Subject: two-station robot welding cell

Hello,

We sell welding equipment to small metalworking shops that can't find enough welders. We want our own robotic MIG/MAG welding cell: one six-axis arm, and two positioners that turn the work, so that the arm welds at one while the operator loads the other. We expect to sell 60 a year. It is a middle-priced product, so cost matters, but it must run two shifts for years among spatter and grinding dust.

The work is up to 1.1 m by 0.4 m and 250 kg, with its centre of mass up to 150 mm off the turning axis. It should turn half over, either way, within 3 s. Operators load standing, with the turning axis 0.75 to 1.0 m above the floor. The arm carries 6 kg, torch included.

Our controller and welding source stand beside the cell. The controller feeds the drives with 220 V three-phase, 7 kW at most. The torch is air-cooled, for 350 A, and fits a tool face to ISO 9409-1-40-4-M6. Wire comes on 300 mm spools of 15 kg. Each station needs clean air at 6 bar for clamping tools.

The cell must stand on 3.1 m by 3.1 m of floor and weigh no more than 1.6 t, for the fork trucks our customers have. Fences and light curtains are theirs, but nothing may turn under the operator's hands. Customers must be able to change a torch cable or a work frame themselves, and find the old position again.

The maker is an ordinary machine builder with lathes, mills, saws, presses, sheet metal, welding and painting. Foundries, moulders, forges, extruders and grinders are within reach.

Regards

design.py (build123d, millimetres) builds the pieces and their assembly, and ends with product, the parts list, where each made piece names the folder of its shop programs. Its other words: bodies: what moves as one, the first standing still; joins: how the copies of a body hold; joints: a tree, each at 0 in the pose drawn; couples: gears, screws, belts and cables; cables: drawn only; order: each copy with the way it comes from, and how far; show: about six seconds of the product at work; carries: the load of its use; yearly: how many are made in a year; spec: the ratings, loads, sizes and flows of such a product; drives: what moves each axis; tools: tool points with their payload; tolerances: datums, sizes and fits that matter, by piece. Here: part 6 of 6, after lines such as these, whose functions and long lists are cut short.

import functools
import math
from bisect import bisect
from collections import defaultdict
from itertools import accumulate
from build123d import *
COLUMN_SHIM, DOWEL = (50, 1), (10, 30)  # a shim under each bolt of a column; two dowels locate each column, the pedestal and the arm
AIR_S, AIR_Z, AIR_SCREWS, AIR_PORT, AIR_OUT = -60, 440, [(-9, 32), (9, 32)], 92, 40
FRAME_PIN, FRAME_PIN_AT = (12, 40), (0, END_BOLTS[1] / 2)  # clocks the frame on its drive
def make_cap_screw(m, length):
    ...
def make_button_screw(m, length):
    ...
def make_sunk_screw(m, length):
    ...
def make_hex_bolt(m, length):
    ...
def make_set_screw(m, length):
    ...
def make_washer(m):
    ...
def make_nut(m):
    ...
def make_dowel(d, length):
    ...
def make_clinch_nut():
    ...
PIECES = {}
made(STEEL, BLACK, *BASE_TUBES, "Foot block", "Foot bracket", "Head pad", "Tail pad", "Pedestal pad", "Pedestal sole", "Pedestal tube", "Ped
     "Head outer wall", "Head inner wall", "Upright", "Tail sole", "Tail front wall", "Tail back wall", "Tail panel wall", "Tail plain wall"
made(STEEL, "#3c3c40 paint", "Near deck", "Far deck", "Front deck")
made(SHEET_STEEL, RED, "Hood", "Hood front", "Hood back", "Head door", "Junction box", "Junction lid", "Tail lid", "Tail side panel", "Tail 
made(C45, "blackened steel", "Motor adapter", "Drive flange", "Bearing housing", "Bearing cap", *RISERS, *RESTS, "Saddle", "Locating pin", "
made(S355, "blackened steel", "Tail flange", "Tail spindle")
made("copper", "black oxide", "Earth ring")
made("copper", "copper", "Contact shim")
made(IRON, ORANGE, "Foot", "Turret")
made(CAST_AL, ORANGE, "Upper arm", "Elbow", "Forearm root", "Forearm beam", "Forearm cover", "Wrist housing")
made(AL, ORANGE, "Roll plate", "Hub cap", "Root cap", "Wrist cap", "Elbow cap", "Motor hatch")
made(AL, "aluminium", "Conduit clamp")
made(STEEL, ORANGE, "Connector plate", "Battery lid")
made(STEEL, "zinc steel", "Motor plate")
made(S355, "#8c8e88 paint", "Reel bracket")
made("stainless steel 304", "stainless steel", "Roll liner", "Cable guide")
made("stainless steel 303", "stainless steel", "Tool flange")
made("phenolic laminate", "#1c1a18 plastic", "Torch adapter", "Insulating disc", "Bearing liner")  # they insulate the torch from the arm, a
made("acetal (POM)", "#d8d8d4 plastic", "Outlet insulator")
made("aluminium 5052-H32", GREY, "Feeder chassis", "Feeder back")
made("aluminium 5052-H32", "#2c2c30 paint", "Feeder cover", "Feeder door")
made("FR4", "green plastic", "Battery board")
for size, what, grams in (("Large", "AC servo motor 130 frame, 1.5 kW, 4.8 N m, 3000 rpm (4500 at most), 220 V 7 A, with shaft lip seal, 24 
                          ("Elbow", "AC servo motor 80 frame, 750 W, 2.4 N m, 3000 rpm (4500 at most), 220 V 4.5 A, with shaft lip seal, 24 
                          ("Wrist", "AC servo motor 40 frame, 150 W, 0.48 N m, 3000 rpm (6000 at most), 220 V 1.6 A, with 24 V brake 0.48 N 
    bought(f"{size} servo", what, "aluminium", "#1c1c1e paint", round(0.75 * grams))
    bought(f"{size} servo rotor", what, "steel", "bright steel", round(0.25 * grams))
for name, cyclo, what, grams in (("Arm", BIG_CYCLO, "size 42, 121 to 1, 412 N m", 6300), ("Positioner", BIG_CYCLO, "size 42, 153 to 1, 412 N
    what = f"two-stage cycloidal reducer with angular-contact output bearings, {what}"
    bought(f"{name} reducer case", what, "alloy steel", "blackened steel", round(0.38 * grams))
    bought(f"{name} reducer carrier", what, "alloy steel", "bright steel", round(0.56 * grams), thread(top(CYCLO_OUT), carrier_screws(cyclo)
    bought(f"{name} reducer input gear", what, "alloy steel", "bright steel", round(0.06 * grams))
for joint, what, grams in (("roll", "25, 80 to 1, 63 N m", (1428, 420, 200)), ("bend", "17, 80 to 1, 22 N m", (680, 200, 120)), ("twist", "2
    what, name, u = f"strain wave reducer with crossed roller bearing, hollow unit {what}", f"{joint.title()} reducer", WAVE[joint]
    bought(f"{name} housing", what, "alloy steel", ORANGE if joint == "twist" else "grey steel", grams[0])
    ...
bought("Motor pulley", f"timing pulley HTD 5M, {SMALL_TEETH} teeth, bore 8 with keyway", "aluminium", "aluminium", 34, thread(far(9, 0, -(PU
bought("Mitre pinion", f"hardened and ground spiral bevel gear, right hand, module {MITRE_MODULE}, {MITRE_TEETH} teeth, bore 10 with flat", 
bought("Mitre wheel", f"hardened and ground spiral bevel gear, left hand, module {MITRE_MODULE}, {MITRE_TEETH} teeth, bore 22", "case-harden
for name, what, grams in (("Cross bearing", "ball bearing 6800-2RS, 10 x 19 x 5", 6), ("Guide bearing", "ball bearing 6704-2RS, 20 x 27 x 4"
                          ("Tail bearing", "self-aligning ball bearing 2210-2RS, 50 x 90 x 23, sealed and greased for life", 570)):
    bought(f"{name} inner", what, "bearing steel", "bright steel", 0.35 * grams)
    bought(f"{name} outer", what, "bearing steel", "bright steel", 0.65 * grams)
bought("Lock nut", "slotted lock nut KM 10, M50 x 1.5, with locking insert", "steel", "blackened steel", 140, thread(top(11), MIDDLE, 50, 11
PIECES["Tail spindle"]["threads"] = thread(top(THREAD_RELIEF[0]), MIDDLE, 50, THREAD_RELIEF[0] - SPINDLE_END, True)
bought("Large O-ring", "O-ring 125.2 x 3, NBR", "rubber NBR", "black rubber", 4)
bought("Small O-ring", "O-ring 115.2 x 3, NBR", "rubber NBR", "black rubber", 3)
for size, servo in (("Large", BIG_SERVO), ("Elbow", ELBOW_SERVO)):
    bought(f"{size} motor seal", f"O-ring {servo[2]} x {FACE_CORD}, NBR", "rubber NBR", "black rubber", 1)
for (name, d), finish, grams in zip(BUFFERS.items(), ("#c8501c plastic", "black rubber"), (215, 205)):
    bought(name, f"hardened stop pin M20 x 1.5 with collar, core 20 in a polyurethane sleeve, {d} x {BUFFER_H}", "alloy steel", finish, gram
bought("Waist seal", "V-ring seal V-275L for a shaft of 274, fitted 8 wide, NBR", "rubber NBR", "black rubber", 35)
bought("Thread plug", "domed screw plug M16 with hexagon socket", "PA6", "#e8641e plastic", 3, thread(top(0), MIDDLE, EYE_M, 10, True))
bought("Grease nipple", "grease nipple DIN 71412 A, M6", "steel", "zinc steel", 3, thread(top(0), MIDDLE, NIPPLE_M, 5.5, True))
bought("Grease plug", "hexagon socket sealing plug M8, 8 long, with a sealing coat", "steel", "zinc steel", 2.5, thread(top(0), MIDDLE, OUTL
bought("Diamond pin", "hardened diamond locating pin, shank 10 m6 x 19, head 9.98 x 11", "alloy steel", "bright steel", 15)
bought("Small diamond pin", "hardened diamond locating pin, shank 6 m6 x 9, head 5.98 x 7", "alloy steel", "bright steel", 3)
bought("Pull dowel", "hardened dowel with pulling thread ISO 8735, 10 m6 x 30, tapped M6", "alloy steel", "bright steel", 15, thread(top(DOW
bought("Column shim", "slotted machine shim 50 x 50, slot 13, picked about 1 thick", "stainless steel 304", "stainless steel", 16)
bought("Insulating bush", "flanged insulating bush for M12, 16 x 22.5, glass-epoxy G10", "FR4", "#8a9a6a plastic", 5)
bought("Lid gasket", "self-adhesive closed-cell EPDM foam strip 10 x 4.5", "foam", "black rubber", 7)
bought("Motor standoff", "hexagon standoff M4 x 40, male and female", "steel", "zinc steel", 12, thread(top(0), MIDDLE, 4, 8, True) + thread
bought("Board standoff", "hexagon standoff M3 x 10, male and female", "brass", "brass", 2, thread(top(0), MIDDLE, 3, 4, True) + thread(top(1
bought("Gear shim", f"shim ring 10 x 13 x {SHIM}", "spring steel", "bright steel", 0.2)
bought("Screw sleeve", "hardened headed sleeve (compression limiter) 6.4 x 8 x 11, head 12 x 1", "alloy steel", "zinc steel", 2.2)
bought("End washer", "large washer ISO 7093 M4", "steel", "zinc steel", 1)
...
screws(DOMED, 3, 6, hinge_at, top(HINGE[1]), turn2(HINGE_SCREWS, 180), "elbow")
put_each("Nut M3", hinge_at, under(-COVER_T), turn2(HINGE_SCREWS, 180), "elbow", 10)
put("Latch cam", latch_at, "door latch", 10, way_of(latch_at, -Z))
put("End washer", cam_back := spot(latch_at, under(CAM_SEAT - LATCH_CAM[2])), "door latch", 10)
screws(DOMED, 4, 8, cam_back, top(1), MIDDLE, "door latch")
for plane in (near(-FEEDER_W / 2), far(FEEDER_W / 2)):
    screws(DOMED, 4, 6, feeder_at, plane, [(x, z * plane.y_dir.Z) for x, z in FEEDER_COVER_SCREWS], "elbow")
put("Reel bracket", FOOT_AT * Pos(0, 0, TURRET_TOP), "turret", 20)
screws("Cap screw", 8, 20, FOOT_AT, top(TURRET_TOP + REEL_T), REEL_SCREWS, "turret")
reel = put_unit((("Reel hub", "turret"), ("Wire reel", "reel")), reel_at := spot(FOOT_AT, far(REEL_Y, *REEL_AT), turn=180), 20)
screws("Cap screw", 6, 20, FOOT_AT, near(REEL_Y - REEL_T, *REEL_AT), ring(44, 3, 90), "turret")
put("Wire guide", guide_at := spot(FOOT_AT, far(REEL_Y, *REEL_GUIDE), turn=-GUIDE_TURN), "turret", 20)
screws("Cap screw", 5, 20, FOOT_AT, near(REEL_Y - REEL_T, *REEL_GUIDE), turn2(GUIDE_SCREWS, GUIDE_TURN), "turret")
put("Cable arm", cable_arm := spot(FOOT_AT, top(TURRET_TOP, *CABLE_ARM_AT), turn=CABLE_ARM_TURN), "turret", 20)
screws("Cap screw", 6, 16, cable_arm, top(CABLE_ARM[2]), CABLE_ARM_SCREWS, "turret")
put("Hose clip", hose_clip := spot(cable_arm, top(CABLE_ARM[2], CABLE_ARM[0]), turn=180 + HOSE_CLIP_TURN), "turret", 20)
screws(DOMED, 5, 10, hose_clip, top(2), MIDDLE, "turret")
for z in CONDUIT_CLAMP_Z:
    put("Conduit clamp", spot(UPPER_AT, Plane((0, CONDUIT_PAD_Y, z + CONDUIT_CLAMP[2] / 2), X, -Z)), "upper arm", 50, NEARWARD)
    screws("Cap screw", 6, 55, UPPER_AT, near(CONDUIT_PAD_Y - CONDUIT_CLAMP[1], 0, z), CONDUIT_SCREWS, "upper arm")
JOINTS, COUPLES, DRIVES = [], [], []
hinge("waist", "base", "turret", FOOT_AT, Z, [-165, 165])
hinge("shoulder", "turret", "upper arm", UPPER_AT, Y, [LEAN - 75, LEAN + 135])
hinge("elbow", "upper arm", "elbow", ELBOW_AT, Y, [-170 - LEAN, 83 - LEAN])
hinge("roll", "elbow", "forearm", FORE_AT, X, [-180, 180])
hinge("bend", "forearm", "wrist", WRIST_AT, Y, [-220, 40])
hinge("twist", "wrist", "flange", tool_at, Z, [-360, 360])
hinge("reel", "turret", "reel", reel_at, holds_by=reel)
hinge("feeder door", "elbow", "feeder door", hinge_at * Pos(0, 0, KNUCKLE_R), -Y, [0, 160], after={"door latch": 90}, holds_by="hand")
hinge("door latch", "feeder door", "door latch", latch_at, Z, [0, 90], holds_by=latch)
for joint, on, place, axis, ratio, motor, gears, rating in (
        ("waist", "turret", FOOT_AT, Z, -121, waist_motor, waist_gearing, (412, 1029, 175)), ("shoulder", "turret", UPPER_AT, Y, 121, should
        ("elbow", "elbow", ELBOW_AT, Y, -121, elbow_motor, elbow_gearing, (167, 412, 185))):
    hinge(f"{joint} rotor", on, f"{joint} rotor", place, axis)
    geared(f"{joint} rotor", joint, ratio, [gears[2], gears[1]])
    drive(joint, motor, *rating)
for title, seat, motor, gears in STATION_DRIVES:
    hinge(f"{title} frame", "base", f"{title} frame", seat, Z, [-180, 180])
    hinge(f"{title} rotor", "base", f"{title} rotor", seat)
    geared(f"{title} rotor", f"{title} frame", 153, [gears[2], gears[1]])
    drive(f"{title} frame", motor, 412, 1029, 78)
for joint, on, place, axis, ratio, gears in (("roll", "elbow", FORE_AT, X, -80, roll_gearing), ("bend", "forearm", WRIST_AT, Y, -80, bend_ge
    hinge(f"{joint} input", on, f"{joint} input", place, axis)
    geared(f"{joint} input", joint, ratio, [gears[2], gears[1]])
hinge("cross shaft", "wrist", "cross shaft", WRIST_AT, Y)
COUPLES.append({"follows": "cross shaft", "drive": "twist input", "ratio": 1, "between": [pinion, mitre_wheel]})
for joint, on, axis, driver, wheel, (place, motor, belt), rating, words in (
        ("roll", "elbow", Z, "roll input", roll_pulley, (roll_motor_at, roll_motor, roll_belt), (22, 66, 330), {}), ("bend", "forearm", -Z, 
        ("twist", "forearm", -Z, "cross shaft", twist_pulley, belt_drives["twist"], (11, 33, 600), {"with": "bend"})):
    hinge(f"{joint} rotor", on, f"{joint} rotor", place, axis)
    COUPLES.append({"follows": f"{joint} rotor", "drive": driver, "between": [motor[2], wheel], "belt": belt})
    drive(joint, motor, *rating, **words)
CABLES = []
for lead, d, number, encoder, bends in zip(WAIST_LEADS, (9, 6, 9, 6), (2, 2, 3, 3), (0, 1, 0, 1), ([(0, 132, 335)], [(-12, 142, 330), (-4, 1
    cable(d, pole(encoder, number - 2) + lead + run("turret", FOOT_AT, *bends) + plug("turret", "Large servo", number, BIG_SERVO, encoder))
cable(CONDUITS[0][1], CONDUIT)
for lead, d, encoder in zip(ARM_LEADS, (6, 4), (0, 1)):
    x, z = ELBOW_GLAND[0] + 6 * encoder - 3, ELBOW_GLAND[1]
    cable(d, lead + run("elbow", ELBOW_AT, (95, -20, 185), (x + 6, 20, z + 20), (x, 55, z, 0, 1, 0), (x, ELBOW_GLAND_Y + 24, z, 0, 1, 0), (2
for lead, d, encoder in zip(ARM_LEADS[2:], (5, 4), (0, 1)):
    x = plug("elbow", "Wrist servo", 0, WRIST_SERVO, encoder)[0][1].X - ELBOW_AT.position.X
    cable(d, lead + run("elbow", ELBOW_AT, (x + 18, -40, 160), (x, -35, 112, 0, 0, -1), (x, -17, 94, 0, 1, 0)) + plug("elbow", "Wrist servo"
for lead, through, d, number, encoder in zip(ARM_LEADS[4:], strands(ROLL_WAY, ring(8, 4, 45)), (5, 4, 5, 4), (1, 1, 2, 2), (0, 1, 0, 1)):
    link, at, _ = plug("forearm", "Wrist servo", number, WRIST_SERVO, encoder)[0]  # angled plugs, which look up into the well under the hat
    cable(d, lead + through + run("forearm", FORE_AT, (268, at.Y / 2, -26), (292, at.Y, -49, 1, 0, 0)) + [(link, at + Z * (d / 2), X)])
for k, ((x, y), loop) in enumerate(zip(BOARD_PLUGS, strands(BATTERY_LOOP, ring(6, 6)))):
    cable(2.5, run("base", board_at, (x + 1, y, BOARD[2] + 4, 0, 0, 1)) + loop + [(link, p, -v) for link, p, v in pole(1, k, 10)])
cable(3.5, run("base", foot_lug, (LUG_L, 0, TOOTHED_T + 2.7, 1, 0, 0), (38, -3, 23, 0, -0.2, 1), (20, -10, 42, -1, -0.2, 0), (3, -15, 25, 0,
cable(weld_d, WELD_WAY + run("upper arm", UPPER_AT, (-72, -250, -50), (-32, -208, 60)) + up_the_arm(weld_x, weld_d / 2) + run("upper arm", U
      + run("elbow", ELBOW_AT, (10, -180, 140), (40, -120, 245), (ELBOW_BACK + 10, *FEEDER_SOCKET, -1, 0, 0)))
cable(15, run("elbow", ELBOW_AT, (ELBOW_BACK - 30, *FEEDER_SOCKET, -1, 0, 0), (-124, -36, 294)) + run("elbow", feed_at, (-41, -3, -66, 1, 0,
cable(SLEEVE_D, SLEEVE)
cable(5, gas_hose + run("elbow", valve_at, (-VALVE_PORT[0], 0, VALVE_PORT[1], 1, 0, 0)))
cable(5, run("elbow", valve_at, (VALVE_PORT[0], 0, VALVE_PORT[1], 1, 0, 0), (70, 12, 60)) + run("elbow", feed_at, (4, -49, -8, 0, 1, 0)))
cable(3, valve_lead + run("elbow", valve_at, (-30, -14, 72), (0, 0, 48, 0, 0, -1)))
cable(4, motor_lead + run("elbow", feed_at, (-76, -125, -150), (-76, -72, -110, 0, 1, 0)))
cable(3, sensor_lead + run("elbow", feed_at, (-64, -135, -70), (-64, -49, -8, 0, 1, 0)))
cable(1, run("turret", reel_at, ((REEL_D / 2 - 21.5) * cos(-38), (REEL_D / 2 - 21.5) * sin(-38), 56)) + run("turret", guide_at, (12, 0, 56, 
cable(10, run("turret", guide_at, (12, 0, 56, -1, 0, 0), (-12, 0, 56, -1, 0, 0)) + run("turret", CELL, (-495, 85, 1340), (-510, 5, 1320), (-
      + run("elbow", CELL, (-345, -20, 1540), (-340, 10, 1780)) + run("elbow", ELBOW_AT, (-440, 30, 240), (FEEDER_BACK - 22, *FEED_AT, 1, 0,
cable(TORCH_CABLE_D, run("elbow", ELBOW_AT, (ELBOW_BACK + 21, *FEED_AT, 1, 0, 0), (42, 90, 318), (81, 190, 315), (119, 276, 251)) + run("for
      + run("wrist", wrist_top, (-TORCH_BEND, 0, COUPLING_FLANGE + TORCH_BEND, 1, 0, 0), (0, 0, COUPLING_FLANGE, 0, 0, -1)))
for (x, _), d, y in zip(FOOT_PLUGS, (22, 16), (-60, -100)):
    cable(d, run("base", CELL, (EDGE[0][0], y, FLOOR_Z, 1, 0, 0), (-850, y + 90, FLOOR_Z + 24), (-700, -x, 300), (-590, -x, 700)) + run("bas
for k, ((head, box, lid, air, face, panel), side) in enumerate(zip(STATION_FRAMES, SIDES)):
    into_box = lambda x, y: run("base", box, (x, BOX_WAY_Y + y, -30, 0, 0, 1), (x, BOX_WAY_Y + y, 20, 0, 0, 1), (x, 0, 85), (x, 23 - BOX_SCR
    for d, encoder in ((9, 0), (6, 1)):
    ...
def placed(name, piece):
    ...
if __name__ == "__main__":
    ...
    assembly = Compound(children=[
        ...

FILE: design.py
        *placed("Cap screw M12x40", make_cap_screw(12, 40)),  # Cap screw M12x40
        *placed("Cap screw M12x45", make_cap_screw(12, 45)),  # Cap screw M12x45
        *placed("Clinch nut M4", make_clinch_nut()),  # Clinch nut M4
        *placed("Countersunk screw M5x16", make_sunk_screw(5, 16)),  # Countersunk screw M5x16
        *placed("Dowel 6x12", make_dowel(6, 12)),  # Dowel 6x12
        *placed("Dowel 6x16", make_dowel(6, 16)),  # Dowel 6x16
        *placed("Dowel 10x30", make_dowel(*DOWEL)),  # Dowel 10x30
        *placed("Dowel 12x40", make_dowel(*FRAME_PIN)),  # Dowel 12x40
        *placed("Hex bolt M12x35", make_hex_bolt(12, 35)),  # Hex bolt M12x35
        *placed("Hex bolt M12x40", make_hex_bolt(12, 40)),  # Hex bolt M12x40
        *placed("Hex bolt M12x50", make_hex_bolt(12, 50)),  # Hex bolt M12x50
        *placed("Hex bolt M16x40", make_hex_bolt(16, 40)),  # Hex bolt M16x40
        *placed("Nut M3", make_nut(3)),  # Nut M3
        *placed("Nut M4", make_nut(4)),  # Nut M4
        *placed("Set screw M3x5", make_set_screw(3, 5)),  # Set screw M3x5
        *placed("Thread-locked button screw M3x6", make_button_screw(3, 6)),  # Thread-locked button screw M3x6
        *placed("Thread-locked button screw M4x6", make_button_screw(4, 6)),  # Thread-locked button screw M4x6
        *placed("Thread-locked button screw M4x8", make_button_screw(4, 8)),  # Thread-locked button screw M4x8
        *placed("Thread-locked button screw M4x10", make_button_screw(4, 10)),  # Thread-locked button screw M4x10
        *placed("Thread-locked button screw M4x12", make_button_screw(4, 12)),  # Thread-locked button screw M4x12
        *placed("Thread-locked button screw M5x10", make_button_screw(5, 10)),  # Thread-locked button screw M5x10
        *placed("Thread-locked button screw M5x12", make_button_screw(5, 12)),  # Thread-locked button screw M5x12
        *placed("Thread-locked button screw M6x16", make_button_screw(6, 16)),  # Thread-locked button screw M6x16
        *placed("Washer M10", make_washer(10)),  # Washer M10
        *placed("Washer M12", make_washer(12)),  # Washer M12
        *placed("Washer M16", make_washer(16)),  # Washer M16
    ])

product = {
    "name": "Two-station robotic welding cell with a six-axis arm",
    "yearly": 60,

    "pieces": {name: PIECES[name] for name in PLACES},
    "bodies": dict(BODIES),
    "joins": JOINS,
    "joints": JOINTS,
    "couples": COUPLES,
    "drives": DRIVES,
    "tools": [{"on": "Tool flange-1", "at": point(tool_at), "payload_kg": 6}],  # the torch's 2.2 kg count toward it
    # Electrics. Controller and welding source stand apart; their cables end at the deck's rear edge.
    # Rails: 220 V three-phase, 25 A, from the controller's transformer to its eight servo drivers, through two contactors that the safety relay holds;
    #   24 V, 10 A, from its supply, for brakes, buttons and the collision sensor; 5 V, 0.2 A, from each driver to its encoder;
    #   3.6 V, 0.3 mA, from the battery board, for the arm's encoders' turn count (the stations' have their cells at their drivers);
    #   24 V, 5 A, from the welding source to the feed motor and the gas valve; welding current 350 A.
    # Stop: the safety relay has four contacts. Two hold the servo rail's contactors; two lie in the welding source's two-channel enable, by a four-core lead from the controller.
    #   With the enable open, the source cuts the welding current and its 24 V: a stop button or a torch crash ends the arc, the wire and the gas as it stops the axes, until the relay is reset.
    # Drivers: waist, shoulder and both stations 7 A (21 A peak) on 4 x 1.5 mm2; elbow 4.5 A (13 A) on 4 x 1 mm2; roll, bend and twist 1.6 A (6 A) on 4 x 0.5 mm2.
    #   Each power lead also has the two cores from its driver's 24 V brake output; each encoder has a shielded lead of its own. Each driver trips on its motor's overload.
    # Foot sockets: the power socket takes waist and shoulder on its 40 A poles, the other four motors and the brakes (with one return) on its 16 A poles, and the foot's earth;
    #   the harness socket takes the six encoder leads and, on the same poles, the battery's six.
    #   Each motor's frame is earthed by its power lead, and earths the link that it is screwed to; the foot, the junction boxes and their lids have an earth screw of their own.
    # Stations: motor, encoder and buttons end on the junction box's terminals, with a power and a signal cable to the controller.
    #   Both stop buttons (2 NC) and the collision sensor (through the coupling's two rings, the torch cable and the feeder's control lead) lie in the safety relay's loop; push buttons go to 24 V inputs.
    # Loading: each key switch (2 NC) lies in the two safe-torque-off channels of its station's driver, in series with the controller's terminals for that station's light curtain.
    #   Either one takes the frame's torque away and sets its brake, while the arm works at the other station. Curtains and fence belong to the site; the gate's switch has terminals in the relay's loop.
    # Welding: 70 mm2 from the source to the feeder's socket, by a link to the feed drive, and on through the torch cable, its rotary coupling and the torch's stem.
    #   Back from the work by the bare V of each rest that it is clamped in, the rest's copper shim (1,300 mm2) and its bare seat to the fixture plate; by the frame's welds, end plate and tail flange
    #   to ring and brush; and by 70 mm2 to the tailstock's socket, where the source's return lead plugs in.
    #   Gas: by the hose in the sleeve to the valve, on to the torch connector, and through the torch cable, the coupling and the stem.
    #   The welding circuit is insulated from arm and base: at the feed drive's outlet, the coupling's case, the stem's jacket, the torch adapter, each drive flange, each tail bearing, and the brush holders and sockets.
    "cables": CABLES,
    "order": ORDER,
    "show": [{"move": {"waist": -75, "shoulder": 8, "elbow": 10, "roll": -13, "bend": -24, "twist": 41, "far frame": 70}, "seconds": 1.1},
             {"move": {"shoulder": 12, "elbow": 22, "bend": -34}, "seconds": 0.4},
             {"move": {"waist": -53, "shoulder": 16, "elbow": 17, "roll": -4, "bend": -37, "far frame": 0, "reel": 20}, "seconds": 1.4, "steady": True},
             {"move": {"shoulder": 6, "elbow": 2, "bend": -20}, "seconds": 0.4},
             {"move": {"waist": 84, "shoulder": 10, "elbow": 10, "roll": 15, "twist": -36, "near frame": 70}, "seconds": 1.3},
             {"move": {"shoulder": 13, "elbow": 21, "bend": -34, "near frame": 100}, "seconds": 0.4},
             {"move": {"waist": 69, "shoulder": 9, "elbow": 25, "roll": 11, "twist": -42, "near frame": 180, "reel": 37}, "seconds": 1.2, "steady": True}],
    "tolerances": {"together": [[f"{foot} sole", f"{foot} pad"] for foot in ("Pedestal", "Head", "Tail")]},  # their dowel holes are reamed in place
    "carries": [{"on": [f"Fixture plate-{k}"], "newtons": 2500} for k in (1, 2)],
    "spec": {"grams": 1400000,
             "volts": 220, "watts": 7000, "mates": [["Tool flange-1", "PCD 40"]],
             "loads": [{"joint": f"{title} frame", "newton_metres": 370} for title in ("near", "far")],  # 250 kg, 150 off the axis
             "flows": [{"of": "air", "bar": 6, "in": point(air, 5 - AIR_PORT, 0, AIR_OUT), "out": point(air, AIR_PORT - 5, 0, AIR_OUT), "bore": 6} for air in PLACES["Air unit"]]},
}
